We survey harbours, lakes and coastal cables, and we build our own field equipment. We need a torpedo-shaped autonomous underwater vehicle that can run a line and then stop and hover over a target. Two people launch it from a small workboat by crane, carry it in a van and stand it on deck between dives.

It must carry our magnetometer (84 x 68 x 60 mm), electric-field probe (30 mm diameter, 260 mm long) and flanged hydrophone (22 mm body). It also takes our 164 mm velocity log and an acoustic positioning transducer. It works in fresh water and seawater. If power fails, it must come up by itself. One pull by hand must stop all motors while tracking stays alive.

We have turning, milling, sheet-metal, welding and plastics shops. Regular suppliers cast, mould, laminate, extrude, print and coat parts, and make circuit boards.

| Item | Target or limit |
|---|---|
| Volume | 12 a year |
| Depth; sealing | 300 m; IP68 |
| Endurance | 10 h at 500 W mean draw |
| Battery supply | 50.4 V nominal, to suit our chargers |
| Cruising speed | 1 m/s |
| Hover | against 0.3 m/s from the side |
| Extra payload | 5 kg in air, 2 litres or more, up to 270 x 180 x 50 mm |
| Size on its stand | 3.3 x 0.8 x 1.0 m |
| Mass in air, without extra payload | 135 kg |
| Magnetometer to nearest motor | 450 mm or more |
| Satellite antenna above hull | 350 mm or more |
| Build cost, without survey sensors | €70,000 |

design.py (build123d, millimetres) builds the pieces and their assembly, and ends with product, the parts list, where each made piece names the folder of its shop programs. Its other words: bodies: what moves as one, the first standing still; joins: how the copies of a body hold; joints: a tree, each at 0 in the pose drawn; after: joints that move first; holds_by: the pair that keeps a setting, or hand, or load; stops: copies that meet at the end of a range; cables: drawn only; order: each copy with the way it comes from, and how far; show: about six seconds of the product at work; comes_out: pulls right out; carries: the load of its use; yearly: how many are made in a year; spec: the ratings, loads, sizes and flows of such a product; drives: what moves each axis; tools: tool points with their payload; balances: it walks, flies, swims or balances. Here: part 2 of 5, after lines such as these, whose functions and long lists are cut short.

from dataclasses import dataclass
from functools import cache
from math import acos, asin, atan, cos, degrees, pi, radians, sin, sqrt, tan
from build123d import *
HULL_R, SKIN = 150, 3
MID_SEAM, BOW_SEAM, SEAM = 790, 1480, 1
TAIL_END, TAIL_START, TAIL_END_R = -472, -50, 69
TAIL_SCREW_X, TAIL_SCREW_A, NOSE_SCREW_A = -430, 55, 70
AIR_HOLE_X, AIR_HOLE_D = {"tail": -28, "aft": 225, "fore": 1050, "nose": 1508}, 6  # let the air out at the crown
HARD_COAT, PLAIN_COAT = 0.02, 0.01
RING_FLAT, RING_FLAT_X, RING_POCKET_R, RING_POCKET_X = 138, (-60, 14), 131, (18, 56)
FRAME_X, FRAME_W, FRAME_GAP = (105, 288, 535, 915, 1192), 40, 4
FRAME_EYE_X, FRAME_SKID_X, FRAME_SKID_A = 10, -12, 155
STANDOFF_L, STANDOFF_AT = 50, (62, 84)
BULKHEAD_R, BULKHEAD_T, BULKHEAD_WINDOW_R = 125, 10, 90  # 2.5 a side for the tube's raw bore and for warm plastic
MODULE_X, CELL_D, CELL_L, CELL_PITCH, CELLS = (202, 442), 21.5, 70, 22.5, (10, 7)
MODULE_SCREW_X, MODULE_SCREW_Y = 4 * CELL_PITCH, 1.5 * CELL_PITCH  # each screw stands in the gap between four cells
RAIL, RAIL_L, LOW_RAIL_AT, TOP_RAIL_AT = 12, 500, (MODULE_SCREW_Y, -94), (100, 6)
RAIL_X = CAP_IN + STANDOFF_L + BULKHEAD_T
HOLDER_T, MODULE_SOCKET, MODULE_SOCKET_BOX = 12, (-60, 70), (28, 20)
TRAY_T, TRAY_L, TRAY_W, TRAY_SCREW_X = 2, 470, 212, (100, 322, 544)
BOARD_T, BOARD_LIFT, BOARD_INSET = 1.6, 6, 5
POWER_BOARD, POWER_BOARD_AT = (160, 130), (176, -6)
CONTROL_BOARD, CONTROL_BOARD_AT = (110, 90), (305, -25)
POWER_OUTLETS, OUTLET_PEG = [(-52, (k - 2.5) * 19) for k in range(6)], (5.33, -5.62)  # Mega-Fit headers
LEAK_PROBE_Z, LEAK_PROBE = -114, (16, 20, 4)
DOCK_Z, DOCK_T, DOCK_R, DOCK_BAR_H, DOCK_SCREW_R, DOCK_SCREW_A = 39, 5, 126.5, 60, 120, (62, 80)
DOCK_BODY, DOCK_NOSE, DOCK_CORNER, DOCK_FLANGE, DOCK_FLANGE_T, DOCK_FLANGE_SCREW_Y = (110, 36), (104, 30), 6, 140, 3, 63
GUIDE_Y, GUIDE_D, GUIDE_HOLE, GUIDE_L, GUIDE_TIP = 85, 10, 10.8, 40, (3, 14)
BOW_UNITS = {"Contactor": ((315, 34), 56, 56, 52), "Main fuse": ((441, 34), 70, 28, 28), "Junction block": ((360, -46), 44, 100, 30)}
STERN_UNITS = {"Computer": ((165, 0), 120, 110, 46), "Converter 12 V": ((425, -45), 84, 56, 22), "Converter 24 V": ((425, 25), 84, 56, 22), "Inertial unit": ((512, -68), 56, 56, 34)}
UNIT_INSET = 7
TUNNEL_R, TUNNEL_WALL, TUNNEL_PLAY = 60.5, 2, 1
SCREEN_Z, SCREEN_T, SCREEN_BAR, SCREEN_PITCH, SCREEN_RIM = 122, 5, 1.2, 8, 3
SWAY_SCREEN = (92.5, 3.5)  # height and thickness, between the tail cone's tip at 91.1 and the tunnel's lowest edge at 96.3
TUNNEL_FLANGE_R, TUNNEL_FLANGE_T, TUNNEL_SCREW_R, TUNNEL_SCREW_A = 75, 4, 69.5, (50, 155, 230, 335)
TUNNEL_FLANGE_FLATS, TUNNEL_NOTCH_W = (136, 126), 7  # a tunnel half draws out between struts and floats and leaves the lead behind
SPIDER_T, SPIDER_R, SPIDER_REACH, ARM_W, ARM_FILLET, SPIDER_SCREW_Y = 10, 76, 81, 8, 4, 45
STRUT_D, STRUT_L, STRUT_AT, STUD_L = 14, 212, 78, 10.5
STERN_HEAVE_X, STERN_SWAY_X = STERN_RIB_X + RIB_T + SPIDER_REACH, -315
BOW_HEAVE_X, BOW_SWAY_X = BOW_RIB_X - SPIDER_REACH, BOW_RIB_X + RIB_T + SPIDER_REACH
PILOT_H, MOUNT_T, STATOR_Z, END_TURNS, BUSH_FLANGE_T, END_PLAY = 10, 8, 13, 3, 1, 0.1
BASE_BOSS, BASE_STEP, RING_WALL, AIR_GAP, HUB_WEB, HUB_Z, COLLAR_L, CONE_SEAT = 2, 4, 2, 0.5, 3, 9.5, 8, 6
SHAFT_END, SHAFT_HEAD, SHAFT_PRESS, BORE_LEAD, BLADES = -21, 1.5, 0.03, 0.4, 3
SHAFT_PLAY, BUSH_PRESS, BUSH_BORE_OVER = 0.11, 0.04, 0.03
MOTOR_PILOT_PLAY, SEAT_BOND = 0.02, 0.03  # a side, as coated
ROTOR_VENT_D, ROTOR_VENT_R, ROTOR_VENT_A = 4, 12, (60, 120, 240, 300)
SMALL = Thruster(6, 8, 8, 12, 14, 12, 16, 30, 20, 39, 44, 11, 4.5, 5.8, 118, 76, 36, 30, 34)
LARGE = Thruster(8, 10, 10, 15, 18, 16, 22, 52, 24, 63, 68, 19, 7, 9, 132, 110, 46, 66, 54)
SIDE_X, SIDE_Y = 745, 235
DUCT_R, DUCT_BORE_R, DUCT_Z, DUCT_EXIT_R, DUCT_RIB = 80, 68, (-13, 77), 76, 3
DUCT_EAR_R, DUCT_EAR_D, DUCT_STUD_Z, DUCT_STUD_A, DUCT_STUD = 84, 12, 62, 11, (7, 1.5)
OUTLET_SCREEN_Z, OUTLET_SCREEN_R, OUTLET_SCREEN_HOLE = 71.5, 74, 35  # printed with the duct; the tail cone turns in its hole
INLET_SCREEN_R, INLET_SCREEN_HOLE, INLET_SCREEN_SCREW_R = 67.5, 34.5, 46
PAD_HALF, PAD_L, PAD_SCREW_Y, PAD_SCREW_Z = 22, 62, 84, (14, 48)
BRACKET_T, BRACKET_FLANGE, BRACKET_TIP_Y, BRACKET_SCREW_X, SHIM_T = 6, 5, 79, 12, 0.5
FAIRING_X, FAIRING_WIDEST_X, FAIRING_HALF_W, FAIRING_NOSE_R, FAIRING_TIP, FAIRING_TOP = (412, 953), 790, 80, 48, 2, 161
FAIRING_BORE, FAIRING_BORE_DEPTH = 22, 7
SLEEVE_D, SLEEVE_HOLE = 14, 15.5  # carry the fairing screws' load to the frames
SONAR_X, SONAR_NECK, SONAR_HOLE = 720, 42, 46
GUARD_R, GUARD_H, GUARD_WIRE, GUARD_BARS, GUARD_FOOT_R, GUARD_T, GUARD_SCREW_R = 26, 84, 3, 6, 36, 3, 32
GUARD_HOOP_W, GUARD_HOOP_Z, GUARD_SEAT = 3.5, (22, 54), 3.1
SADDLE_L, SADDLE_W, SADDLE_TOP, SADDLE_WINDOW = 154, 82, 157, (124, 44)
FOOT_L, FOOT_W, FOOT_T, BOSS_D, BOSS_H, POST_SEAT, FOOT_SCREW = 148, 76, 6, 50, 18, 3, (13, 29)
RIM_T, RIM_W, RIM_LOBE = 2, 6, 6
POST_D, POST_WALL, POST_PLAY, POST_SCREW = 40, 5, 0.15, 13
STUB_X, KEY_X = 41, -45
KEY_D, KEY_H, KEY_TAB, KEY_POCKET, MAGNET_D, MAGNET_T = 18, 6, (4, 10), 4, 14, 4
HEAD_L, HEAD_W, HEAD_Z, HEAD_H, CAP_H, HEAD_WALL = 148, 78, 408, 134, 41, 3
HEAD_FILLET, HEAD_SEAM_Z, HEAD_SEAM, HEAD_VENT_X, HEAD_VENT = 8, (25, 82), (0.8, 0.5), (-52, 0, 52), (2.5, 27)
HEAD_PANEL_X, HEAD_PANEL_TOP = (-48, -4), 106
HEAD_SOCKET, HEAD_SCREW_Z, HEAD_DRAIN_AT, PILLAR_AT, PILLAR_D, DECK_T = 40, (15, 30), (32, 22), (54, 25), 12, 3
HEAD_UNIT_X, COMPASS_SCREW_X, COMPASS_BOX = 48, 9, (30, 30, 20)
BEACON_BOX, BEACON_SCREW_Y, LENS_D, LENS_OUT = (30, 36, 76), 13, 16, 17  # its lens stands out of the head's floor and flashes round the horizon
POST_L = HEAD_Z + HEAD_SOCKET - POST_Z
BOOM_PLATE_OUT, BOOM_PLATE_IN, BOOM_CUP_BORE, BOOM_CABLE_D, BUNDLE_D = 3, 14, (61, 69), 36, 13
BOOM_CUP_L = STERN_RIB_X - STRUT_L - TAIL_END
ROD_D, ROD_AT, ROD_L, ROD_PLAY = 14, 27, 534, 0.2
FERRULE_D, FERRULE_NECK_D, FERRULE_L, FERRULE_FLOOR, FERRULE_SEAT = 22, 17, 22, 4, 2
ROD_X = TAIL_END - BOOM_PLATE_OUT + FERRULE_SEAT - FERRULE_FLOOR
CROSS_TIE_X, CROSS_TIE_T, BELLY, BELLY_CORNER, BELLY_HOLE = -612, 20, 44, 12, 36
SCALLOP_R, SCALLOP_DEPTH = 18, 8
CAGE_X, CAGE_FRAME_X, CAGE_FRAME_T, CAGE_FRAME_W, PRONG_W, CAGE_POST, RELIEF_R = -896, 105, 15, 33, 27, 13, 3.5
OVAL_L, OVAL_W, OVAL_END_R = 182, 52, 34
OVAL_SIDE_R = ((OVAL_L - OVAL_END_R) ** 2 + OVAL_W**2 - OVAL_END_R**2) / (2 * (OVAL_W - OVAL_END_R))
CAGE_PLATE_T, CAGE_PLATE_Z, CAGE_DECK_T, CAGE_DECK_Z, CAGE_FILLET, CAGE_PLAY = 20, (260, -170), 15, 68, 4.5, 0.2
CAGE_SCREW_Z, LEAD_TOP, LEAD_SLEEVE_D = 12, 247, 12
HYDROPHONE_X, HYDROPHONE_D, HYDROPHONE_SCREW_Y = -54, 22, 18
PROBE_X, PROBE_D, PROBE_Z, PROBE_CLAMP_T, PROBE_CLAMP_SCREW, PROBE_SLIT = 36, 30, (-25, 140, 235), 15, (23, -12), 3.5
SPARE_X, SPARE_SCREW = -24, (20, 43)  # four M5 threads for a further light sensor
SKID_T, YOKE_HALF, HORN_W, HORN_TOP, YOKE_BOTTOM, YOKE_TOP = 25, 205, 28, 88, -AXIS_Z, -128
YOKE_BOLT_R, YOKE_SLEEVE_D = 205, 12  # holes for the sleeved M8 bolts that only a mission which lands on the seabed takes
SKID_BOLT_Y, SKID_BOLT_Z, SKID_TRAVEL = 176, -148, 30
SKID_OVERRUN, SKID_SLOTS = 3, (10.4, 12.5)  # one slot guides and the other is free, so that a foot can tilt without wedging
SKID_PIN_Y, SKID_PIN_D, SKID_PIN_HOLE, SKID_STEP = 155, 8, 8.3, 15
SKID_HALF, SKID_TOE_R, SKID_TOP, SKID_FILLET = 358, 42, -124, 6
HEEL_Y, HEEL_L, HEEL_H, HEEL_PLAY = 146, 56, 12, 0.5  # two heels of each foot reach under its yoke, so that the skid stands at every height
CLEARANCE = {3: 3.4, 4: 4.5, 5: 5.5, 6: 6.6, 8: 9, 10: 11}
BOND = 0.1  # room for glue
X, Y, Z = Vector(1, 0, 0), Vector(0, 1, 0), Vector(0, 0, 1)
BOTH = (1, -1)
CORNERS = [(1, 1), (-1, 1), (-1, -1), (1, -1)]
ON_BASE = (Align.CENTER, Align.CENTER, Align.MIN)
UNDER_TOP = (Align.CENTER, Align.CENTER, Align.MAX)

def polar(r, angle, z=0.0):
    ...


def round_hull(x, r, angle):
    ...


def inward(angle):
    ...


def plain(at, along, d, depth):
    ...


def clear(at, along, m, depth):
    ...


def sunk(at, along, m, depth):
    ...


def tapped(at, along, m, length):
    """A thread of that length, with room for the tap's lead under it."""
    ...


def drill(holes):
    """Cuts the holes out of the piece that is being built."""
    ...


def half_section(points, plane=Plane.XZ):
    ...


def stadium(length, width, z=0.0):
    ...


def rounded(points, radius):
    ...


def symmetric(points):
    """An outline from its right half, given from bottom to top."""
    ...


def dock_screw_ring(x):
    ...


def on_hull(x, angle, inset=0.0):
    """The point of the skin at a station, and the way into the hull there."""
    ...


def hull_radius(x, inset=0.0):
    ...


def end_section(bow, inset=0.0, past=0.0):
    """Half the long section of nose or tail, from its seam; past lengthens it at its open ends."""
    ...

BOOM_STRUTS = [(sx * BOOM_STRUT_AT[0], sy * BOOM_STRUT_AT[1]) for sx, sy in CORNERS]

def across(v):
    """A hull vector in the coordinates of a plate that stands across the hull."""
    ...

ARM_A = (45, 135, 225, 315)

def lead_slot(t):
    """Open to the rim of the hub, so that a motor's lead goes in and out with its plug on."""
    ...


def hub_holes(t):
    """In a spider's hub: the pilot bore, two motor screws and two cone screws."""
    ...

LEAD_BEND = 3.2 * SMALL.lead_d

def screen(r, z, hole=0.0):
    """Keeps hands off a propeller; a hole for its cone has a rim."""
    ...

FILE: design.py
def tunnel_half(station, toward_rib, screen_z=SCREEN_Z, screen_t=SCREEN_T):
    """One side of a tunnel, from the spider out to the skin; z counts from the hull axis."""
    hull = Rot(0, 0, 0 if toward_rib > 0 else 180) * Pos(-station, 0, 0) * end_section(station > 0, 0.2)
    with BuildPart() as half:
        with BuildSketch(Plane.XY.offset(SPIDER_T / 2)):
            Circle(TUNNEL_R + TUNNEL_WALL)
        extrude(amount=HULL_R)
        revolve(hull, Axis.X, mode=Mode.INTERSECT)
        with BuildSketch(Plane.XY.offset(SPIDER_T / 2)):
            Circle(TUNNEL_FLANGE_R)
            Rectangle(*TUNNEL_FLANGE_FLATS, mode=Mode.INTERSECT)
        extrude(amount=TUNNEL_FLANGE_T)
        Cylinder(TUNNEL_R, 3 * HULL_R, mode=Mode.SUBTRACT)
        extrude(screen(TUNNEL_R + TUNNEL_WALL / 2, screen_z), screen_t, dir=Z)
        with BuildSketch(Plane.XZ):
            SlotCenterToCenter(SPIDER_T + 2 * LEAD_BEND, TUNNEL_NOTCH_W, rotation=90)
        extrude(amount=TUNNEL_FLANGE_R, mode=Mode.SUBTRACT)
        drill(tunnel_half_holes())
    return half.part


def tunnel_half_holes():
    return [clear(polar(TUNNEL_SCREW_R, a, SPIDER_T / 2 + TUNNEL_FLANGE_T), -Z, 4, TUNNEL_FLANGE_T + 1) for a in TUNNEL_SCREW_A]


@cache
def make_bow_heave_tunnel():
    return tunnel_half(BOW_HEAVE_X, 1)


@cache
def make_bow_sway_tunnel():
    return tunnel_half(BOW_SWAY_X, -1, *SWAY_SCREEN)


@cache
def make_stern_heave_tunnel():
    return tunnel_half(STERN_HEAVE_X, -1)


@cache
def make_stern_sway_tunnel():
    return tunnel_half(STERN_SWAY_X, 1, *SWAY_SCREEN)


# ---------------------------------------------------------------- thrusters


def bearing_tube_outline(t):
    """From the pilot's end to the tube's top. The pilot fills the spider's bore, so that no air gathers round the lower bush."""
    pilot, seat = t.pilot / 2 - MOTOR_PILOT_PLAY - HARD_COAT - PLAIN_COAT, t.tube_d / 2 - SEAT_BOND - HARD_COAT
    return [(pilot - 0.5, -PILOT_H), (pilot, 0.5 - PILOT_H), (pilot, 0), (t.hub_d / 2, 0), (t.hub_d / 2, MOUNT_T), (t.shoulder_d / 2, MOUNT_T), (t.shoulder_d / 2, STATOR_Z), (seat, STATOR_Z), (seat, t.tube_top - 0.5), (seat - 0.5, t.tube_top)]


def bearing_tube_holes(t):
    return [tapped(polar(t.screw_r, a), Z, 3, MOUNT_T + 1.2) for a in ARM_A]


def bearing_tube(t):
    r = (t.bush_d + BUSH_BORE_OVER) / 2
    with BuildPart() as tube:
        revolve(half_section([(r, BORE_LEAD - PILOT_H), (r + BORE_LEAD, -PILOT_H), *bearing_tube_outline(t), (r + BORE_LEAD, t.tube_top), (r, t.tube_top - BORE_LEAD)]), Axis.Z)
        extrude(lead_slot(t), MOUNT_T, mode=Mode.SUBTRACT)
        drill(bearing_tube_holes(t))
    return tube.part


def rotor_base_outline(t):
    """From the thrust boss to the top; z counts from the boss."""
    boss, seat, rim, top = t.bush_flange / 2, t.ring_d / 2 - RING_WALL - SEAT_BOND - HARD_COAT, t.ring_d / 2, BASE_BOSS + 2 * BASE_STEP
    return [(boss, 0), (boss, BASE_BOSS), (seat - 0.5, BASE_BOSS), (seat, BASE_BOSS + 0.5), (seat, top - BASE_STEP), (rim, top - BASE_STEP), (rim, top - 0.5), (rim - 0.5, top)]


def rotor_vents(t, top, depth):
    """Only the tunnel motors have them; the side motors lie level and drain by their open ends."""
    return [plain(polar(ROTOR_VENT_R, a, top), -Z, ROTOR_VENT_D, depth) for a in ROTOR_VENT_A if t is SMALL]


def rotor_base_holes(t):
    top = BASE_BOSS + 2 * BASE_STEP
    return [*(tapped((s * t.drive_r, 0, top), -Z, 3, 2 * BASE_STEP + 1.2) for s in BOTH), *rotor_vents(t, top, top)]


def rotor_base(t):
    r, top = t.shaft / 2, BASE_BOSS + 2 * BASE_STEP
    with BuildPart() as base:
        revolve(half_section([(r, 0), *rotor_base_outline(t), (r + BORE_LEAD, top), (r, top - BORE_LEAD)]), Axis.Z)
        drill(rotor_base_holes(t))
    return base.part


def shaft_outline(t):
    """Astern, the rotor base pulls on the head and the collar on the front bush."""
    run, press, head, top = (t.shaft - SHAFT_PLAY) / 2, (t.shaft + SHAFT_PRESS) / 2, t.head_d / 2, t.base_top + SHAFT_HEAD
    return [(run - 0.5, SHAFT_END), (run, SHAFT_END + 0.5), (run, t.base_z), (press, t.base_z + 0.5), (press, t.base_top), (head, t.base_top), (head, top)]


def shaft(t):
    with BuildPart() as part:
        revolve(half_section([(0, SHAFT_END), *shaft_outline(t), (0, t.base_top + SHAFT_HEAD)]), Axis.Z)
    return part.part


def propeller(t, hand):
    """A hub that slips over the magnet ring, with blades of constant pitch."""
    root, tip, middle = t.hub_d / 2 - 4, t.prop_d / 2, (HUB_Z + t.hub_top) / 2
    with BuildPart(mode=Mode.PRIVATE) as blade:
        for share, chord, thickness in ((0, 0.72, 5), (0.4, 0.95, 3.8), (0.75, 1, 3), (1, 0.8, 2.4)):
            r = root + share * (tip + 1 - root)
            with BuildSketch(Plane((r, 0, middle), Y, X)):
                Ellipse(t.chord * chord / 2, thickness / 2, rotation=hand * degrees(atan(t.pitch / (2 * pi * r))))
        loft()
        Cylinder(tip, 4 * t.hub_top, rotation=(0, 0, 180), mode=Mode.INTERSECT)
    with BuildPart() as prop:
        with Locations((0, 0, HUB_Z)):
            Cylinder(t.hub_d / 2, t.hub_top - HUB_Z, rotation=(0, 0, 60), align=ON_BASE)
        with PolarLocations(0, BLADES):
            add(blade.part)
        Cylinder(t.ring_d / 2 + 0.2, t.base_top, rotation=(0, 0, 60), align=ON_BASE, mode=Mode.SUBTRACT)
        drill([plain((0, 0, t.hub_top), -Z, t.head_d + 0.4, HUB_WEB), *(clear((s * t.drive_r, 0, t.hub_top), -Z, 3, HUB_WEB) for s in BOTH), *rotor_vents(t, t.hub_top, HUB_WEB)])
    return prop.part


def ogive(r, length, tip_r):
    """Half section of a cone that leaves its base parallel and ends at tip_r."""
    with BuildSketch(Plane.XZ) as sketch:
        with BuildLine():
            TangentArc((r, 0), (tip_r, length), tangent=(0, 1))
            Polyline((tip_r, length), (0, length), (0, 0), (r, 0))
        make_face()
    return sketch.sketch


def cone_screw_pockets(places):
    with Locations(*((p.X, p.Y, CONE_SEAT) for p in places)):
        Cylinder(3, 80, align=ON_BASE, mode=Mode.SUBTRACT)
    drill([clear((p.X, p.Y, CONE_SEAT), -Z, 3, CONE_SEAT + 1) for p in places])


def tail_cone(t):
    with BuildPart() as cone:
        revolve(ogive(t.hub_d / 2, t.tail_l, t.hub_d / 8), Axis.Z)
        Cylinder(t.head_d / 2, HUB_WEB - SHAFT_HEAD - 0.5, align=UNDER_TOP)
        cone_screw_pockets([Vector(s * t.drive_r, 0) for s in BOTH])
        if t is SMALL:
            drill(rotor_vents(t, t.tail_l, t.tail_l))
    return cone.part


def nose_cone_screws(t):
    return [Vector(s * t.screw_r, 0) for s in BOTH]


@cache
def make_small_nose_cone():
    """Covers the collar; the motor's lead leaves through the slot in its side."""
    t = SMALL
    room = t.lead_r + t.lead_d / 2
    with BuildPart() as cone:
        revolve(ogive(t.hub_d / 2, t.nose_l, t.hub_d / 6), Axis.Z)
        Cylinder(room, LEAD_BEND, align=ON_BASE, mode=Mode.SUBTRACT)
        Box(t.lead_d + 2, t.hub_d, LEAD_BEND + t.lead_d, rotation=(0, 0, -45), align=(Align.CENTER, Align.MAX, Align.MIN), mode=Mode.SUBTRACT)
        cone_screw_pockets(nose_cone_screws(t))
    return cone.part


NOSE_TIP_R, NOSE_POCKET_R, NOSE_SLIT, NOSE_BORE = 13, 26.5, 7.5, 15
NOSE_ROOM = [(23.5, 0), (23.5, 16), (NOSE_BORE / 2, 46)]


def nose_pocket(side):
    """Room for a screw's head, open toward the tip."""
    with BuildSketch(Plane((side * NOSE_POCKET_R, 0, CONE_SEAT), Y, X * side)) as sketch:
        with Locations((0, side * 22)):
            RectangleRounded(9.5, 44, 1.8)
    return sketch.sketch


def nose_slit():
    with BuildSketch(Plane.XZ) as sketch:
        with Locations((0, LARGE.nose_l / 2)):
            SlotCenterToCenter(LARGE.nose_l, NOSE_SLIT, rotation=90)
    return sketch.sketch


@cache
def make_large_nose_cone():
    """The motor's short lead ends in a wet connector in its tip."""
    t = LARGE
    with BuildPart() as cone:
        revolve(ogive(t.hub_d / 2, t.nose_l, NOSE_TIP_R), Axis.Z)
        revolve(half_section([(0, 0), *NOSE_ROOM, (NOSE_ROOM[-1][0], t.nose_l), (0, t.nose_l)]), Axis.Z, mode=Mode.SUBTRACT)
        for s in BOTH:
            extrude(nose_pocket(s), 10, mode=Mode.SUBTRACT)
        extrude(nose_slit(), t.hub_d, mode=Mode.SUBTRACT)
        drill([clear(p, Z, 3, CONE_SEAT + 1) for p in nose_cone_screws(t)])
    return cone.part


@cache
def make_small_bearing_tube():
    return bearing_tube(SMALL)


@cache
def make_large_bearing_tube():
    return bearing_tube(LARGE)


@cache
def make_small_rotor_base():
    return rotor_base(SMALL)


@cache
def make_large_rotor_base():
    return rotor_base(LARGE)


@cache
def make_small_shaft():
    return shaft(SMALL)


@cache
def make_large_shaft():
    return shaft(LARGE)


@cache
def make_tunnel_propeller():
    return propeller(SMALL, 1)


@cache
def make_right_propeller():
    return propeller(LARGE, 1)


@cache
def make_left_propeller():
    return propeller(LARGE, -1)


@cache
def make_small_tail_cone():
    return tail_cone(SMALL)


@cache
def make_large_tail_cone():
    return tail_cone(LARGE)


ARM_R = DUCT_BORE_R - 0.1


def arm_holes():
    return [tapped(polar(ARM_R, a, -SPIDER_T / 2), polar(-1, a), 4, 10) for a in ARM_A]


def inlet_screen_threads():
    return [tapped(polar(INLET_SCREEN_SCREW_R, a, -SPIDER_T), Z, 3, 6) for a in ARM_A]


def inlet_screen_holes():
    return [clear(polar(INLET_SCREEN_SCREW_R, a, -SPIDER_T - SCREEN_T), Z, 3, SCREEN_T + 1) for a in ARM_A]


@cache
def make_inlet_screen():
    """Lies on the arms of a side spider, round the nose cone."""
    front = -SPIDER_T - SCREEN_T
    with BuildPart() as guard_screen:
        extrude(screen(INLET_SCREEN_R, front, INLET_SCREEN_HOLE), SCREEN_T, dir=Z)
        with BuildSketch(Plane.XY.offset(front)):
            Circle(INLET_SCREEN_R)
            Circle(INLET_SCREEN_R - SCREEN_RIM, mode=Mode.SUBTRACT)
            with Locations(*(polar(INLET_SCREEN_SCREW_R, a) for a in ARM_A)):
                Circle(ARM_W / 2)
        extrude(amount=SCREEN_T)
        drill(inlet_screen_holes())
    return guard_screen.part


@cache
def make_side_spider():
    with BuildPart() as spider:
        with BuildSketch() as plan:
            Circle(LARGE.hub_d / 2)
            for a in ARM_A[:2]:
                Rectangle(3 * ARM_R, ARM_W, rotation=a)
            fillet([v for v in plan.vertices() if abs(Vector(v).length - LARGE.hub_d / 2) < 0.1 and abs(v.Y) > 1], ARM_FILLET)
            Circle(ARM_R, mode=Mode.INTERSECT)
            add(lead_slot(LARGE), mode=Mode.SUBTRACT)
        extrude(amount=-SPIDER_T)
        drill(hub_holes(LARGE) + arm_holes() + inlet_screen_threads())
    return spider.part


PAD_Y = SIDE_Y - RING_FLAT - BRACKET_T


def duct_holes():
    return [sunk(polar(DUCT_EAR_R, a, -SPIDER_T / 2), polar(-1, a), 4, DUCT_EAR_R - DUCT_BORE_R + 1) for a in ARM_A]


def duct_inserts():
    return [plain((s * PAD_HALF, PAD_SCREW_Y, z), -s * X, 6, 10) for s in BOTH for z in PAD_SCREW_Z]


@cache
def make_duct():
    """A foil-section ring with four outer ribs, each with an ear at both ends and a round stud beside it, and a pad toward the hull."""
    inlet, outlet = DUCT_Z
    lip, throat = 3, 52
    with BuildPart() as duct:
        with BuildSketch(Plane.XZ) as foil:
            with BuildLine():
                Polyline((DUCT_BORE_R, throat), (DUCT_BORE_R, inlet), (DUCT_R, inlet), (DUCT_R, 24))
                TangentArc((DUCT_R, 24), (DUCT_EXIT_R, outlet), tangent=(0, 1))
                Line((DUCT_EXIT_R, outlet), (DUCT_EXIT_R - lip, outlet))
                TangentArc((DUCT_BORE_R, throat), (DUCT_EXIT_R - lip, outlet), tangent=(0, 1))
            make_face()
            chamfer(foil.vertices().group_by(Axis.Y)[0], lip - 0.5)
        revolve(axis=Axis.Z)
        extrude(screen(OUTLET_SCREEN_R, OUTLET_SCREEN_Z, OUTLET_SCREEN_HOLE), SCREEN_T, dir=Z)
        for a in ARM_A:
            rib = [(DUCT_R - 5, 0), (DUCT_EAR_R - 1, 0), (DUCT_R + 1.5, 8), (DUCT_R + 1.5, 24), (DUCT_EXIT_R + 3, outlet - 12), (DUCT_EAR_R, outlet - 4), (DUCT_EAR_R, outlet), (DUCT_R - 5, outlet)]
            extrude(half_section(rib, Plane.XZ.rotated((0, 0, a))), DUCT_RIB / 2, both=True)
            with Locations(Plane(polar(DUCT_EAR_R, a, -SPIDER_T / 2), z_dir=polar(1, a))):
                Cylinder(DUCT_EAR_D / 2, 8, align=UNDER_TOP)
            with Locations(Plane(polar(DUCT_EXIT_R + 2 + DUCT_STUD[1], a - DUCT_STUD_A, DUCT_STUD_Z), z_dir=polar(1, a - DUCT_STUD_A))):
                Cylinder(DUCT_STUD[0] / 2, 5, align=UNDER_TOP)
        pad = [(DUCT_R - 6, inlet + lip), (PAD_Y - 7, inlet + lip + 3), (PAD_Y - 7, 0), (PAD_Y, 0), (PAD_Y, PAD_L), (DUCT_R - 6, PAD_L)]
        extrude(half_section(pad, Plane.YZ), PAD_HALF, both=True)
        drill(duct_holes() + duct_inserts())
    return duct.part


BRACKET_HALF = PAD_HALF + SHIM_T + BRACKET_FLANGE


def bracket_holes():
    base = [sunk((s * BRACKET_SCREW_X, PAD_Y, z), Y, 5, BRACKET_T + 1) for s in BOTH for z in PAD_SCREW_Z]
    return base, [clear((s * BRACKET_HALF, PAD_SCREW_Y, z), -s * X, 5, BRACKET_FLANGE + 1.5) for s in BOTH for z in PAD_SCREW_Z]


@cache
def make_thruster_bracket():
    """A channel on the centre ring that takes the duct's pad"""
    with BuildPart() as bracket:
        with Locations((0, BRACKET_TIP_Y, 0)):
            Box(2 * BRACKET_HALF, PAD_Y + BRACKET_T - BRACKET_TIP_Y, PAD_L, align=(Align.CENTER, Align.MIN, Align.MIN))
        with Locations((SHIM_T / 2, BRACKET_TIP_Y, 0)):
            Box(2 * PAD_HALF + SHIM_T, PAD_Y - BRACKET_TIP_Y, PAD_L, align=(Align.CENTER, Align.MIN, Align.MIN), mode=Mode.SUBTRACT)
        drill(sum(bracket_holes(), []))
    return bracket.part


@cache
def make_bracket_shim():
    """Fills the channel beside the sintered pad; cut from 0.2 to 0.8 sheet as the pad comes out"""
    with BuildPart() as shim:
        with BuildSketch():
            Rectangle(PAD_L, PAD_Y - BRACKET_TIP_Y - 0.5, align=(Align.MIN, Align.MAX))
            with Locations(*((z, BRACKET_TIP_Y - PAD_SCREW_Y) for z in PAD_SCREW_Z)):
                Circle(CLEARANCE[5] / 2, mode=Mode.SUBTRACT)
        extrude(amount=SHIM_T)
    return shim.part


@cache
def make_stator(t):
    """Nine teeth with their coils, potted."""
    r = t.stator_d / 2
    with BuildPart() as stator:
        with BuildSketch(Plane.XY.offset(STATOR_Z)):
            Circle(r)
            with PolarLocations(r, 9, 20):
                Rectangle(4, 1.5, mode=Mode.SUBTRACT)
        extrude(amount=t.stack)
        with BuildSketch(Plane.XY.offset(STATOR_Z - END_TURNS)):
            with PolarLocations((r + t.shoulder_d / 2) / 2, 9):
                RectangleRounded(r - t.shoulder_d / 2 - 2.5, r / 2.6, 1.5)
        extrude(amount=t.stack + 2 * END_TURNS)
        Cylinder(t.tube_d / 2, 4 * t.tube_top, mode=Mode.SUBTRACT)
    return stator.part


@cache
def make_magnet_ring(t):
    """Twelve magnets in a coated steel ring."""
    outer, bore = t.ring_d / 2, t.stator_d / 2 + AIR_GAP
    with BuildPart() as ring:
        with BuildSketch(Plane.XY.offset(STATOR_Z)):
            Circle(outer)
            Circle(bore, mode=Mode.SUBTRACT)
            with PolarLocations(bore, 12):
                Rectangle(3, 1.5, mode=Mode.SUBTRACT)
        extrude(amount=t.stack)
        with BuildSketch(Plane.XY.offset(STATOR_Z - 2)):
            Circle(outer)
            Circle(outer - RING_WALL, mode=Mode.SUBTRACT)
        extrude(amount=t.ring_top - STATOR_Z + 2)
    return ring.part


@cache
def make_bush(t):
    r, outer, flange = t.shaft / 2, (t.bush_d + BUSH_PRESS) / 2, t.bush_flange / 2
    with BuildPart() as bush:
        revolve(half_section([(r, BUSH_FLANGE_T), (flange, BUSH_FLANGE_T), (flange, 0), (outer, 0), (outer, BUSH_FLANGE_T - t.bush_l), (r, BUSH_FLANGE_T - t.bush_l)]), Axis.Z)
    return bush.part


@cache
def make_collar(t):
    """DIN 705 A"""
    with BuildPart() as collar:
        Cylinder(t.shaft, COLLAR_L)
        Cylinder(t.shaft / 2, COLLAR_L, mode=Mode.SUBTRACT)
        Cylinder(2, t.shaft + 1, rotation=(0, 90, 0), align=ON_BASE, mode=Mode.SUBTRACT)
    return collar.part


# ---------------------------------------------------------------- chassis

RAILS = [(s * y, z) for y, z in (LOW_RAIL_AT, TOP_RAIL_AT) for s in BOTH]


def bulkhead_holes():
    """For the rails and the leak probe; z = 0 is the face that both stand on."""
    return [*(sunk((y, z, BULKHEAD_T), -Z, 5, BULKHEAD_T + 1) for y, z in RAILS), tapped((0, LEAK_PROBE_Z, BULKHEAD_T), -Z, 4, BULKHEAD_T + 1.5)]


BULKHEAD_SCREWS = [(sy * STANDOFF_AT[0], sz * STANDOFF_AT[1]) for sy, sz in CORNERS]
DOCK_FLANGE_SCREWS, GUIDES = ([(s * y, DOCK_Z) for s in BOTH] for y in (DOCK_FLANGE_SCREW_Y, GUIDE_Y))


def bulkhead_standoff_holes():
    return [clear((y, z, BULKHEAD_T), -Z, 5, BULKHEAD_T + 1) for y, z in BULKHEAD_SCREWS]


@cache
def make_bulkhead():
    with BuildPart() as bulkhead:
        with BuildSketch():
            Circle(BULKHEAD_R)
            Circle(BULKHEAD_WINDOW_R, mode=Mode.SUBTRACT)
        extrude(amount=BULKHEAD_T)
        drill(bulkhead_holes() + bulkhead_standoff_holes())
    return bulkhead.part


def dock_flange_holes(thickness):
    return [tapped((y, z, thickness), -Z, 4, thickness + 1.5) for y, z in DOCK_FLANGE_SCREWS]


def dock_bulkhead_holes():
    return [*dock_flange_holes(BULKHEAD_T), *(plain((y, z, BULKHEAD_T), -Z, GUIDE_HOLE, BULKHEAD_T + 1) for y, z in GUIDES)]


def dock_window(size):
    with BuildSketch() as sketch:
        with Locations((0, DOCK_Z)):
            RectangleRounded(size[0] + 1, size[1] + 1, DOCK_CORNER)
    return sketch.sketch


@cache
def make_dock_bulkhead():
    """The far end of a chassis, with the plug of the drawer connector and the holes for the guide pins."""
    with BuildSketch() as window:
        Circle(BULKHEAD_WINDOW_R)
        split(bisect_by=Plane.XZ.offset(DOCK_BAR_H / 2 - DOCK_Z))
        fillet(window.vertices().group_by(Axis.Y)[-1], 6)
    with BuildPart() as bulkhead:
        with BuildSketch():
            Circle(BULKHEAD_R)
            add([window.sketch, dock_window(DOCK_NOSE)], mode=Mode.SUBTRACT)
        extrude(amount=BULKHEAD_T)
        drill(bulkhead_holes() + dock_bulkhead_holes())
    return bulkhead.part


def dock_plate_holes():
    """For the screws into the ring, those of the guide pins, and those of the connector."""
    return [clear(across(p), Z, 4, DOCK_T + 1) for p in dock_screw_ring(0)], [clear((y, z, DOCK_T), -Z, 5, DOCK_T + 1) for y, z in GUIDES], dock_flange_holes(DOCK_T)


@cache
def make_dock_plate():
    """Bridges a spigot of the centre ring."""
    with BuildPart() as plate:
        with BuildSketch():
            Circle(DOCK_R)
            with Locations((0, DOCK_Z)):
                Rectangle(3 * DOCK_R, DOCK_BAR_H, mode=Mode.INTERSECT)
            add(dock_window(DOCK_BODY), mode=Mode.SUBTRACT)
        extrude(amount=DOCK_T)
        drill(sum(dock_plate_holes(), []))
    return plate.part


def rail_holes(low):
    ends = [tapped((0, 0, 0), X, 5, 12), tapped((RAIL_L, 0, 0), -X, 5, 12)]
    if low:
        return ends + [clear((x + s * MODULE_SCREW_X - RAIL_X, 0, -RAIL / 2), Z, 5, RAIL + 1) for x in MODULE_X for s in BOTH]
    return ends + [tapped((x - RAIL_X, 0, RAIL / 2), -Z, 4, RAIL + 1.5) for x in TRAY_SCREW_X]


def rail(low):
    with BuildPart() as bar:
        Box(RAIL_L, RAIL, RAIL, align=(Align.MIN, Align.CENTER, Align.CENTER))
        drill(rail_holes(low))
    return bar.part


@cache
def make_battery_rail():
    return rail(True)


@cache
def make_tray_rail():
    return rail(False)


def corner_points(length, width, inset, centre=(0, 0)):
    return [(centre[0] + sx * (length / 2 - inset), centre[1] + sy * (width / 2 - inset)) for sx, sy in CORNERS]


def standoff_holes(board, board_at):
    return [plain((x, y, 0), -Z, 4.2, TRAY_T + 1) for x, y in corner_points(*board, BOARD_INSET, board_at)]


def tray(units, board, board_at):
    with BuildPart() as plate:
        with BuildSketch():
            with Locations((RAIL_X + RAIL_L / 2, 0)):
                RectangleRounded(TRAY_L, TRAY_W, 5)
            with Locations(*((x + MODULE_SOCKET[0], MODULE_SOCKET[1]) for x in MODULE_X)):
                RectangleRounded(*(v + 8 for v in MODULE_SOCKET_BOX), 4, mode=Mode.SUBTRACT)
            with Locations(*((x, s * TOP_RAIL_AT[0]) for x in TRAY_SCREW_X for s in BOTH)):
                Circle(CLEARANCE[4] / 2, mode=Mode.SUBTRACT)
            with Locations(*(p for at, length, width, _ in units.values() for p in corner_points(length, width, UNIT_INSET, at)[::2])):
                Circle(CLEARANCE[4] / 2, mode=Mode.SUBTRACT)
        extrude(amount=-TRAY_T)
        drill(standoff_holes(board, board_at))
    return plate.part


@cache
def make_power_tray():
    return tray(BOW_UNITS, POWER_BOARD, POWER_BOARD_AT)


@cache
def make_control_tray():
    return tray(STERN_UNITS, CONTROL_BOARD, CONTROL_BOARD_AT)


def board(size, pegs=()):
    with BuildPart() as pcb:
        with BuildSketch():
            Rectangle(*size)
            with Locations(*corner_points(*size, BOARD_INSET)):
                Circle(1.6, mode=Mode.SUBTRACT)
            for at in pegs:
                with Locations(at):
                    Circle(0.9, mode=Mode.SUBTRACT)
        extrude(amount=BOARD_T)
    return pcb.part


@cache
def make_power_board():
    return board(POWER_BOARD, [(x + OUTLET_PEG[0], y + OUTLET_PEG[1]) for x, y in POWER_OUTLETS])


@cache
def make_control_board():
    return board(CONTROL_BOARD)


# ---------------------------------------------------------------- fairing and guard

FAIRING_SCREW_X = [x + FRAME_EYE_X for x in FRAME_X[2:4]]
FAIRING_BOTTOM = sqrt(HULL_R**2 - FAIRING_HALF_W**2)


def teardrop():
    tip, nose = FAIRING_X
    reach = nose - FAIRING_NOSE_R - FAIRING_WIDEST_X
    cheek = (reach**2 + FAIRING_HALF_W**2 - FAIRING_NOSE_R**2) / (2 * (FAIRING_HALF_W - FAIRING_NOSE_R))
    blend = Vector(nose - FAIRING_NOSE_R, 0) + Vector(reach, cheek - FAIRING_HALF_W).normalized() * FAIRING_NOSE_R
    with BuildSketch(Plane.XY.offset(FAIRING_TOP)) as sketch:
        with BuildLine():
            for s in BOTH:
                TangentArc((FAIRING_WIDEST_X, s * FAIRING_HALF_W), (tip, s * FAIRING_TIP), tangent=(-1, 0))
                TangentArc((FAIRING_WIDEST_X, s * FAIRING_HALF_W), (blend.X, s * blend.Y), tangent=(1, 0))
            ThreePointArc(blend, (nose, 0), (blend.X, -blend.Y))
            Line((tip, FAIRING_TIP), (tip, -FAIRING_TIP))
        make_face()
    return sketch.sketch


GUARD_SCREW_A = (30, 150, 270)


def fairing_holes():
    bolts = [plain((x, 0, FAIRING_TOP - FAIRING_BORE_DEPTH), -Z, SLEEVE_HOLE, 8) for x in FAIRING_SCREW_X]
    return bolts + [tapped(polar(GUARD_SCREW_R, a, FAIRING_TOP) + X * SONAR_X, -Z, 3, 8) for a in GUARD_SCREW_A]


@cache
def make_fairing():
    with BuildPart() as fairing:
        extrude(teardrop(), FAIRING_TOP - FAIRING_BOTTOM - 1, dir=-Z)
        with Locations((MID_SEAM, 0, 0)):
            Cylinder(HULL_R, BOW_SEAM, rotation=(0, 90, 0), mode=Mode.SUBTRACT)
        with Locations((SONAR_X, 0, FAIRING_TOP)):
            Cylinder(SONAR_HOLE / 2, 30, align=UNDER_TOP, mode=Mode.SUBTRACT)
        with Locations(*((x, 0, FAIRING_TOP) for x in FAIRING_SCREW_X)):
            Cylinder(FAIRING_BORE / 2, FAIRING_BORE_DEPTH, align=UNDER_TOP, mode=Mode.SUBTRACT)
        drill(fairing_holes())
    return fairing.part


GUARD_BAR_AT = [polar(GUARD_R, k * 360 / GUARD_BARS) for k in range(GUARD_BARS)]


def guard_holes():
    screws = [clear(polar(GUARD_SCREW_R, a, GUARD_T), -Z, 3, GUARD_T + 1) for a in GUARD_SCREW_A]
    return screws, [plain(p + Z * GUARD_T, -Z, GUARD_SEAT, GUARD_T + 1) for p in GUARD_BAR_AT]


@cache
def make_guard_foot():
    """The guard round the acoustic transducer is welded from this ring, six bars, two hoops and a top."""
    with BuildPart() as foot:
        with BuildSketch():
            Circle(GUARD_FOOT_R)
            Circle(SONAR_HOLE / 2, mode=Mode.SUBTRACT)
        extrude(amount=GUARD_T)
        drill(sum(guard_holes(), []))
    return foot.part


@cache
def make_guard_bar():
    with BuildPart() as bar:
        Cylinder(GUARD_WIRE / 2, GUARD_H, align=ON_BASE)
    return bar.part


def guard_ring(spokes):
    with BuildPart() as ring:
        with BuildSketch():
            Circle(GUARD_R)
            Circle(GUARD_R - GUARD_HOOP_W, mode=Mode.SUBTRACT)
            for k in range(spokes):
                Rectangle(2 * GUARD_R - GUARD_HOOP_W, GUARD_WIRE, rotation=k * 360 / GUARD_BARS)
            with Locations(*GUARD_BAR_AT):
                Circle(GUARD_SEAT / 2, mode=Mode.SUBTRACT)
        extrude(amount=GUARD_T)
    return ring.part


@cache
def make_guard_hoop():
    return guard_ring(0)


@cache
def make_guard_top():
    return guard_ring(GUARD_BARS // 2)


# ---------------------------------------------------------------- mast

FOOT_SCREWS = [(sx * FOOT_SCREW[0], sy * FOOT_SCREW[1]) for sx, sy in CORNERS]

SADDLE_BOTTOM = sqrt(HULL_R**2 - (SADDLE_W / 2) ** 2)


def saddle_holes():
    return [clear((x, y, SADDLE_TOP), -Z, 6, 14) for x, y in FOOT_SCREWS]


@cache
def make_mast_saddle():
    with BuildPart() as saddle:
        extrude(stadium(SADDLE_L, SADDLE_W, SADDLE_TOP), SADDLE_BOTTOM - SADDLE_TOP + 0.5)
        extrude(stadium(*SADDLE_WINDOW, SADDLE_TOP), -20, mode=Mode.SUBTRACT)
        Cylinder(HULL_R, 2 * SADDLE_L, rotation=(0, 90, 0), mode=Mode.SUBTRACT)
        drill(saddle_holes())
    return saddle.part


def foot_holes():
    """The plugs of stub antenna and key switch pass their threads."""
    top = [clear((x, y, FOOT_T), -Z, 6, FOOT_T + 1) for x, y in FOOT_SCREWS] + [tapped((x, 0, FOOT_T), -Z, 16, FOOT_T + 3.2) for x in (STUB_X, KEY_X)]
    return top, [sunk((0, s * BOSS_D / 2, POST_SEAT + POST_SCREW), -s * Y, 5, 7) for s in BOTH]


@cache
def make_mast_foot():
    with BuildPart() as foot:
        extrude(stadium(FOOT_L, FOOT_W), FOOT_T)
        Cylinder(BOSS_D / 2, FOOT_T + BOSS_H, align=ON_BASE)
        with Locations((0, 0, POST_SEAT)):
            Cylinder(POST_D / 2 + POST_PLAY, 30, align=ON_BASE, mode=Mode.SUBTRACT)
        Cylinder(POST_D / 2 - POST_WALL, 30, mode=Mode.SUBTRACT)
        drill(sum(foot_holes(), []))
    return foot.part


@cache
def make_mast_rim():
    """A stainless ring that spreads the load of the foot's bolts."""
    with BuildPart() as rim:
        with BuildSketch():
            SlotOverall(FOOT_L, FOOT_W)
            SlotOverall(FOOT_L - 2 * RIM_W, FOOT_W - 2 * RIM_W, mode=Mode.SUBTRACT)
            with Locations(*FOOT_SCREWS):
                Circle(RIM_LOBE)
                Circle(CLEARANCE[6] / 2, mode=Mode.SUBTRACT)
        extrude(amount=RIM_T)
    return rim.part


def post_holes():
    places = [*((s, POST_SCREW) for s in BOTH), *((1, POST_L - HEAD_SOCKET + z) for z in HEAD_SCREW_Z)]
    return [tapped((0, s * POST_D / 2, z), -s * Y, 5, POST_WALL + 2.5) for s, z in places]


@cache
def make_mast_post():
    with BuildPart() as post:
        with BuildSketch():
            Circle(POST_D / 2)
            Circle(POST_D / 2 - POST_WALL, mode=Mode.SUBTRACT)
        extrude(amount=POST_L)
        drill(post_holes())
    return post.part


PILLARS = [(sx * PILLAR_AT[0], sy * PILLAR_AT[1]) for sx, sy in CORNERS]


COMPASS_SCREWS, BEACON_SCREWS = tuple((s * COMPASS_SCREW_X, 0) for s in BOTH), tuple((0, s * BEACON_SCREW_Y) for s in BOTH)
HEAD_UNITS = {"Compass": (HEAD_UNIT_X, COMPASS_SCREWS), "Recovery beacon": (-HEAD_UNIT_X, BEACON_SCREWS)}


def head_holes():
    return [sunk((0, HEAD_W / 2, z), -Y, 5, HEAD_W / 2 - 18) for z in HEAD_SCREW_Z], [plain((x, y, HEAD_H), -Z, 5, 12) for x, y in PILLARS]


def head_floor_holes():
    drains = [plain((s * HEAD_DRAIN_AT[0], s * HEAD_DRAIN_AT[1], 0), Z, 8, HEAD_WALL + 1) for s in BOTH]
    screws = [clear((at + x, y, 0), Z, 4, HEAD_WALL + 1) for at, places in HEAD_UNITS.values() for x, y in places]
    return [*drains, *screws, plain((-HEAD_UNIT_X, 0, 0), Z, LENS_D + 1, HEAD_WALL + 1)]


def head_body(inset):
    with BuildPart() as body:
        extrude(stadium(HEAD_L - 2 * inset, HEAD_W - 2 * inset, inset), HEAD_H - inset)
        fillet(body.edges().group_by(Axis.Z)[0], HEAD_FILLET - inset)
    return body.part


def head_seams():
    """Two round the head, one down each flank, and a panel on each flank above them."""
    width, depth = HEAD_SEAM
    upper, (aft, fore) = HEAD_SEAM_Z[-1], HEAD_PANEL_X
    with BuildPart() as seams:
        with Locations(*((0, 0, z) for z in HEAD_SEAM_Z)):
            Box(2 * HEAD_L, 2 * HEAD_W, width)
        with Locations((0, 0, upper)):
            Box(width, 2 * HEAD_W, upper - HEAD_FILLET, align=UNDER_TOP)
        with Locations((aft, 0, upper), (fore, 0, upper)):
            Box(width, 2 * HEAD_W, HEAD_PANEL_TOP - upper, align=ON_BASE)
        with Locations(((aft + fore) / 2, 0, HEAD_PANEL_TOP)):
            Box(fore - aft + width, 2 * HEAD_W, width)
        extrude(stadium(HEAD_L - 2 * depth, HEAD_W - 2 * depth), HEAD_H, mode=Mode.SUBTRACT)
    return seams.part


@cache
def make_mast_head():
    """A free-flooding radome, vented under its cap."""
    with BuildPart() as head:
        add(head_body(0))
        add([head_body(HEAD_WALL), head_seams()], mode=Mode.SUBTRACT)
        with BuildSketch(Plane.XZ), Locations(*((x, HEAD_H) for x in HEAD_VENT_X)):
            SlotOverall(2 * HEAD_VENT[1], HEAD_VENT[0], rotation=90)
        extrude(amount=HEAD_W, both=True, mode=Mode.SUBTRACT)
        with Locations((0, 0, HEAD_WALL)):
            Cylinder(POST_D / 2 + 4, HEAD_SOCKET, align=ON_BASE)
            Box(14, HEAD_W - HEAD_WALL - 1, HEAD_SOCKET, align=ON_BASE)
            with Locations(*PILLARS):
                Cylinder(PILLAR_D / 2, HEAD_H - HEAD_WALL, align=ON_BASE)
        socket, ledge = POST_D / 2 + 0.3, POST_D / 2 - 1.5
        revolve(half_section([(0, 0), (socket + 0.8, 0), (socket, 0.8), (socket, HEAD_SOCKET - 0.2), (ledge, HEAD_SOCKET + 1.5), (ledge, HEAD_H), (0, HEAD_H)]), Axis.Z, mode=Mode.SUBTRACT)
        drill(sum(head_holes(), []) + head_floor_holes())
    return head.part


def mast_cap_holes():
    return [sunk((x, y, CAP_H), -Z, 4, CAP_H) for x, y in PILLARS]


@cache
def make_mast_cap():
    with BuildPart() as cap:
        extrude(stadium(HEAD_L, HEAD_W), CAP_H)
        chamfer(cap.edges().group_by(Axis.Z)[-1], 1)
        extrude(stadium(HEAD_L - 2 * HEAD_WALL, HEAD_W - 2 * HEAD_WALL), CAP_H - HEAD_WALL, mode=Mode.SUBTRACT)
        with Locations(*((x, y, DECK_T) for x, y in PILLARS)):
            Cylinder(PILLAR_D / 2, CAP_H - DECK_T - 2, align=ON_BASE)
        drill([*mast_cap_holes(), plain((0, 0, CAP_H), -Z, AIR_HOLE_D, HEAD_WALL + 1)])
    return cap.part


KEY_EYE_Z = KEY_H + KEY_TAB[1] - 4


@cache
def make_key_carrier():
    """Holds the magnet and sits in the pocket of the key switch; nothing ties it to the vehicle, and once pulled it hangs by its eye on the operator's lanyard"""
    with BuildPart() as carrier:
        Cylinder(KEY_D / 2, KEY_H, align=ON_BASE)
        chamfer(carrier.edges().group_by(Axis.Z)[0], 0.5)
        with BuildSketch(Plane.XZ):
            with Locations((0, KEY_H + KEY_TAB[1])):
                RectangleRounded(KEY_D - 2, KEY_TAB[1] + 4, 3, align=(Align.CENTER, Align.MAX))
            with Locations((0, KEY_EYE_Z)):
                Circle(1.75, mode=Mode.SUBTRACT)
        extrude(amount=KEY_TAB[0] / 2, both=True)
        Cylinder(MAGNET_D / 2 + BOND, MAGNET_T - 0.3, align=ON_BASE, mode=Mode.SUBTRACT)
    return carrier.part


ANTENNA_SCREWS, MODEM_SCREWS, JUMPER_X, JUMPER_HOLE = [(0, s * 19) for s in BOTH], [(s * 38, 0) for s in BOTH], 60, 12


@cache
def make_antenna_deck():
    """The ground plane under the satellite antenna"""
    with BuildPart() as deck:
        with BuildSketch():
            SlotOverall(HEAD_L - 2 * HEAD_WALL - 0.6, HEAD_W - 2 * HEAD_WALL - 0.6)
            with Locations(*PILLARS, *ANTENNA_SCREWS, *MODEM_SCREWS):
                Circle(CLEARANCE[4] / 2, mode=Mode.SUBTRACT)
            with Locations(*((s * JUMPER_X, 0) for s in BOTH)):
                Circle(JUMPER_HOLE / 2, mode=Mode.SUBTRACT)
        extrude(amount=DECK_T)
    return deck.part


# ---------------------------------------------------------------- boom and cage

RODS = [(sx * ROD_AT, sy * ROD_AT) for sx, sy in CORNERS]


def boom_plate_outline():
    """Outside from the aft face to the rim, then inside back to the floor; z counts from the tail's end."""
    cone = [(hull_radius(TAIL_END + z, SKIN) - 0.05, z) for z in (0, TAIL_SCREW_X - TAIL_END, BOOM_CUP_L)]
    small = cone[0][0]
    return [(small - 1, -BOOM_PLATE_OUT), (small, 1 - BOOM_PLATE_OUT), *cone], [(BOOM_CUP_BORE[1], BOOM_CUP_L), (BOOM_CUP_BORE[0], BOOM_PLATE_IN)]


def boom_plate_holes():
    """For the rods, the struts and the tail shells."""
    rods = [clear((u, v, -BOOM_PLATE_OUT), Z, 6, BOOM_PLATE_OUT + BOOM_PLATE_IN + 1) for u, v in RODS]
    struts = [tapped((u, v, BOOM_CUP_L), -Z, 8, STUD_L + 1.3) for u, v in BOOM_STRUTS]
    seats = [on_hull(TAIL_SCREW_X, s * a) for s in BOTH for a in (TAIL_SCREW_A, 180 - TAIL_SCREW_A)]
    return rods, struts, [tapped(across(p + way * SKIN - X * TAIL_END), across(way), 4, 8) for p, way in seats]


@cache
def make_boom_plate():
    outside, inside = boom_plate_outline()
    with BuildPart() as plate:
        revolve(half_section([(BOOM_CABLE_D / 2, -BOOM_PLATE_OUT), *outside, *inside, (BOOM_CABLE_D / 2, BOOM_PLATE_IN)]), Axis.Z)
        with Locations(*((u, v, -BOOM_PLATE_OUT) for u, v in RODS)):
            Cylinder(FERRULE_D / 2 + 0.1, FERRULE_SEAT, align=ON_BASE, mode=Mode.SUBTRACT)
        drill(sum(boom_plate_holes(), []))
    return plate.part


def ferrule_outline():
    r, neck, bore = FERRULE_D / 2, FERRULE_NECK_D / 2, ROD_D / 2 + 0.05 + 2 * PLAIN_COAT
    outside = [(r - 0.5, 0), (r, 0.5), (r, 7), (neck, 14), (neck, FERRULE_L)]
    return outside, [(bore + 0.5, FERRULE_L), (bore, FERRULE_L - 0.5), (bore, FERRULE_FLOOR), (CLEARANCE[6] / 2, FERRULE_FLOOR)]


@cache
def make_ferrule():
    outside, inside = ferrule_outline()
    with BuildPart() as ferrule:
        revolve(half_section([(CLEARANCE[6] / 2, 0), *outside, *inside]), Axis.Z)
    return ferrule.part


CAGE_FRAMES = [CAGE_X + s * CAGE_FRAME_X for s in BOTH]


def rod_holes():
    tie = tapped((0, ROD_D / 2, ROD_X - CROSS_TIE_X), -Y, 4, ROD_D + 1.5)
    return [tapped((0, 0, 0), Z, 6, 13), tie, *(tapped((ROD_D / 2, 0, ROD_X - x), -X, 4, ROD_D + 1.5) for x in CAGE_FRAMES)]


@cache
def make_boom_rod():
    with BuildPart() as rod:
        Cylinder(ROD_D / 2, ROD_L, rotation=(0, 0, 45), align=ON_BASE)
        drill(rod_holes())
    return rod.part


def rod_screw_holes(thickness):
    return [sunk((u / ROD_AT * BELLY, v, thickness / 2), (-u / ROD_AT, 0, 0), 4, BELLY - ROD_AT - 4) for u, v in RODS]


def rod_bores():
    with BuildSketch() as sketch:
        Circle(BELLY_HOLE / 2)
        with Locations(*RODS):
            Circle((ROD_D + ROD_PLAY) / 2)
    return sketch.sketch


@cache
def make_cross_tie():
    with BuildPart() as tie:
        with BuildSketch():
            RectangleRounded(2 * BELLY, 2 * BELLY, BELLY_CORNER)
            with PolarLocations(BELLY + SCALLOP_R - SCALLOP_DEPTH, 4):
                Circle(SCALLOP_R, mode=Mode.SUBTRACT)
        extrude(amount=CROSS_TIE_T)
        extrude(rod_bores(), CROSS_TIE_T, mode=Mode.SUBTRACT)
        drill(rod_screw_holes(CROSS_TIE_T))
    return tie.part


def cage_frame_holes():
    rows = [(PRONG_W, CAGE_PLATE_Z[0] + CAGE_SCREW_Z), (PRONG_W, CAGE_PLATE_Z[1] + CAGE_PLATE_T - CAGE_SCREW_Z), (CAGE_FRAME_W, CAGE_DECK_Z + CAGE_DECK_T / 2)]
    return rod_screw_holes(CAGE_FRAME_T), [tapped((s * w, z, CAGE_FRAME_T / 2), -s * X, 4, 11.5) for w, z in rows for s in BOTH]


@cache
def make_cage_frame():
    """Two posts with rungs, widened where the boom passes; its prongs stand in the cage plates."""
    top, bottom = CAGE_PLATE_Z[0], CAGE_PLATE_Z[1] + CAGE_PLATE_T
    half = [(PRONG_W, bottom - CAGE_PLATE_T), (PRONG_W, bottom), (CAGE_FRAME_W, bottom), (CAGE_FRAME_W, -2 * BELLY), (BELLY, -BELLY), (BELLY, CAGE_DECK_Z), (CAGE_FRAME_W, CAGE_DECK_Z), (CAGE_FRAME_W, top), (PRONG_W, top), (PRONG_W, top + CAGE_PLATE_T)]
    reliefs = [(PRONG_W, bottom - RELIEF_R), (CAGE_FRAME_W + RELIEF_R, CAGE_DECK_Z), (PRONG_W, top + RELIEF_R)]
    width = 2 * (CAGE_FRAME_W - CAGE_POST)
    with BuildPart() as frame:
        with BuildSketch() as plan:
            Polygon(*symmetric(half), align=None)
            fillet([v for v in plan.vertices() if v.Y in (-2 * BELLY, -BELLY)], 30)
            with Locations(*((s * u, v) for u, v in reliefs for s in BOTH)):
                Circle(RELIEF_R, mode=Mode.SUBTRACT)
            for low, high in ((CAGE_DECK_Z + 24, top - 12), (bottom + 12, -BELLY - 6)):
                with Locations((0, (low + high) / 2)):
                    RectangleRounded(width, high - low, 8, mode=Mode.SUBTRACT)
            with Locations((0, top + CAGE_PLATE_T), (0, bottom - CAGE_PLATE_T)):
                RectangleRounded(2 * (PRONG_W - CAGE_POST - 3), 2 * CAGE_PLATE_T - 6, CAGE_FILLET, mode=Mode.SUBTRACT)
        extrude(amount=CAGE_FRAME_T)
        extrude(rod_bores(), CAGE_FRAME_T, mode=Mode.SUBTRACT)
        drill(sum(cage_frame_holes(), []))
    return frame.part


def oval():
    centre = OVAL_L - OVAL_END_R
    blend = Vector(centre, 0) + Vector(centre, OVAL_SIDE_R - OVAL_W).normalized() * OVAL_END_R
    with BuildSketch() as sketch:
        with BuildLine():
            for s in BOTH:
                ThreePointArc((-blend.X, s * blend.Y), (0, s * OVAL_W), (blend.X, s * blend.Y))
                ThreePointArc((s * blend.X, blend.Y), (s * OVAL_L, 0), (s * blend.X, -blend.Y))
        make_face()
    return sketch.sketch


def end_window(side, half_width, reach, tip):
    """The opening at one end of an oval plate; a cage frame stands in its parallel part."""
    w, first = half_width + CAGE_PLAY, CAGE_FRAME_X - CAGE_FRAME_T / 2 - CAGE_FILLET
    with BuildSketch() as sketch:
        with BuildLine():
            FilletPolyline((side * (first + 12), w), (side * first, w), (side * first, -w), (side * (first + 12), -w), radius=CAGE_FILLET)
            FilletPolyline((side * (first + 12), w), (side * (first + 30), w), (side * reach, tip), (side * reach, -tip), (side * (first + 30), -w), (side * (first + 12), -w), radius=tip)
        make_face()
    return sketch.sketch


OVAL_EDGE = OVAL_W - OVAL_SIDE_R + sqrt(OVAL_SIDE_R**2 - CAGE_FRAME_X**2)


def oval_screw_holes(z):
    return [sunk((sx * CAGE_FRAME_X, sy * OVAL_EDGE, z), -sy * Y, 4, OVAL_EDGE - PRONG_W + 1) for sx, sy in CORNERS]


@cache
def make_cage_plate():
    """Top and bottom of the cage: an oval rim with two cross bars and crossed spokes."""
    bar = CAGE_FRAME_X - 26
    with BuildPart() as plate:
        extrude(oval(), CAGE_PLATE_T, dir=Z)
        windows = [end_window(-1, PRONG_W, OVAL_L - 13, 19), end_window(1, PRONG_W, OVAL_L - 32, 20)]
        windows += [rounded([(s * bar, -29), (s * bar, 29), (s * 12, 0)], CAGE_FILLET) for s in BOTH]
        windows += [rounded([(-bar, s * 38), (0, s * 5), (bar, s * 38)], CAGE_FILLET) for s in BOTH]
        for window in windows:
            extrude(window, CAGE_PLATE_T, dir=Z, mode=Mode.SUBTRACT)
        drill([*oval_screw_holes(CAGE_SCREW_Z), plain((OVAL_L - 16, 0, CAGE_PLATE_T), -Z, 10, CAGE_PLATE_T + 1)])
    return plate.part


def deck_holes():
    places = [(HYDROPHONE_X, s * HYDROPHONE_SCREW_Y) for s in BOTH] + [(PROBE_X - PROBE_CLAMP_SCREW[1], s * PROBE_CLAMP_SCREW[0]) for s in BOTH]
    spare = [tapped((SPARE_X + sx * SPARE_SCREW[0], sy * SPARE_SCREW[1], CAGE_DECK_T), -Z, 5, CAGE_DECK_T + 1.8) for sx, sy in CORNERS]
    return [*(tapped((x, y, CAGE_DECK_T), -Z, 4, CAGE_DECK_T + 1.5) for x, y in places), *spare]


@cache
def make_cage_deck():
    """The middle plate, which carries the sensors."""
    with BuildPart() as deck:
        with BuildSketch():
            add(oval())
            for s in BOTH:
                add(end_window(s, CAGE_FRAME_W, OVAL_L - 9, 21), mode=Mode.SUBTRACT)
            with Locations((-6, 0), (76, 0)):
                RectangleRounded(20, 72, 7, mode=Mode.SUBTRACT)
            for x, d in ((HYDROPHONE_X, HYDROPHONE_D), (PROBE_X, PROBE_D)):
                with Locations((x, 0)):
                    Circle(d / 2 + 0.5, mode=Mode.SUBTRACT)
        extrude(amount=CAGE_DECK_T, dir=Z)
        drill(oval_screw_holes(CAGE_DECK_T / 2) + deck_holes())
    return deck.part


CLAMP_EAR, CLAMP_SCREW_Y = 12, 23


def probe_clamp_holes():
    down = [clear((s * PROBE_CLAMP_SCREW[0], PROBE_CLAMP_SCREW[1], PROBE_CLAMP_T), -Z, 4, PROBE_CLAMP_T + 1) for s in BOTH]
    return down, [clear((-CLAMP_EAR, CLAMP_SCREW_Y, PROBE_CLAMP_T / 2), X, 4, CLAMP_EAR - 1.5), tapped((CLAMP_EAR, CLAMP_SCREW_Y, PROBE_CLAMP_T / 2), -X, 4, CLAMP_EAR)]


def probe_clamp_outline():
    return rounded(symmetric([(30, -22), (30, 0), (CLAMP_EAR, 17), (CLAMP_EAR, 31)]), CAGE_FILLET)


@cache
def make_probe_clamp():
    with BuildPart() as clamp:
        with BuildSketch():
            add(probe_clamp_outline())
            Circle(PROBE_D / 2, mode=Mode.SUBTRACT)
            Rectangle(PROBE_SLIT, 40, align=(Align.CENTER, Align.MIN), mode=Mode.SUBTRACT)
        extrude(amount=PROBE_CLAMP_T, dir=Z)
        drill(sum(probe_clamp_holes(), []))
    return clamp.part


# ---------------------------------------------------------------- skids


def yoke_holes():
    return [plain(across(round_hull(SKID_T / 2, YOKE_BOLT_R, s * FRAME_SKID_A)), across(inward(s * FRAME_SKID_A)), YOKE_SLEEVE_D + 0.2, YOKE_BOLT_R - HULL_R + 1) for s in BOTH]


def skid_pin_holes(steps):
    return [plain((s * SKID_PIN_Y, SKID_BOLT_Z - k * SKID_STEP, SKID_T), -Z, SKID_PIN_HOLE, SKID_T + 1) for s in BOTH for k in range(steps)]


SKID_STEPS = SKID_TRAVEL // SKID_STEP + 1


@cache
def make_skid_yoke():
    """A cradle under a frame; its horns guide the hull in as it is lowered."""
    horn = YOKE_HALF - HORN_W
    half = [(YOKE_HALF, YOKE_BOTTOM), (YOKE_HALF, HORN_TOP), (horn, HORN_TOP), (horn, YOKE_TOP)]
    with BuildPart() as yoke:
        with BuildSketch() as plan:
            Polygon(*symmetric(half), align=None)
            fillet([v for v in plan.vertices() if v.Y == YOKE_BOTTOM or abs(v.X) == horn and v.Y < 0], 20)
            Circle(HULL_R, mode=Mode.SUBTRACT)
            for s in BOTH:
                with Locations(Rot(0, 0, s * FRAME_SKID_A) * Pos(0, YOKE_BOLT_R + 30)):
                    RectangleRounded(38, 60, SKID_FILLET, mode=Mode.SUBTRACT)
            with Locations(*((s * HEEL_Y, YOKE_BOTTOM) for s in BOTH)):
                RectangleRounded(HEEL_L + 2 * (SKID_FILLET + HEEL_PLAY), 2 * (HEEL_H + SKID_OVERRUN + HEEL_PLAY), SKID_FILLET, mode=Mode.SUBTRACT)
            for s, width in zip(BOTH, SKID_SLOTS):
                with Locations((s * SKID_BOLT_Y, SKID_BOLT_Z - (SKID_TRAVEL - SKID_OVERRUN) / 2)):
                    SlotOverall(SKID_TRAVEL + SKID_OVERRUN + 10, width, rotation=90, mode=Mode.SUBTRACT)
        extrude(amount=SKID_T, dir=Z)
        drill(yoke_holes() + skid_pin_holes(SKID_STEPS))
    return yoke.part


def skid_foot_holes():
    return [plain((s * SKID_BOLT_Y, SKID_BOLT_Z, SKID_T), -Z, 10.2, SKID_T + 1) for s in BOTH]
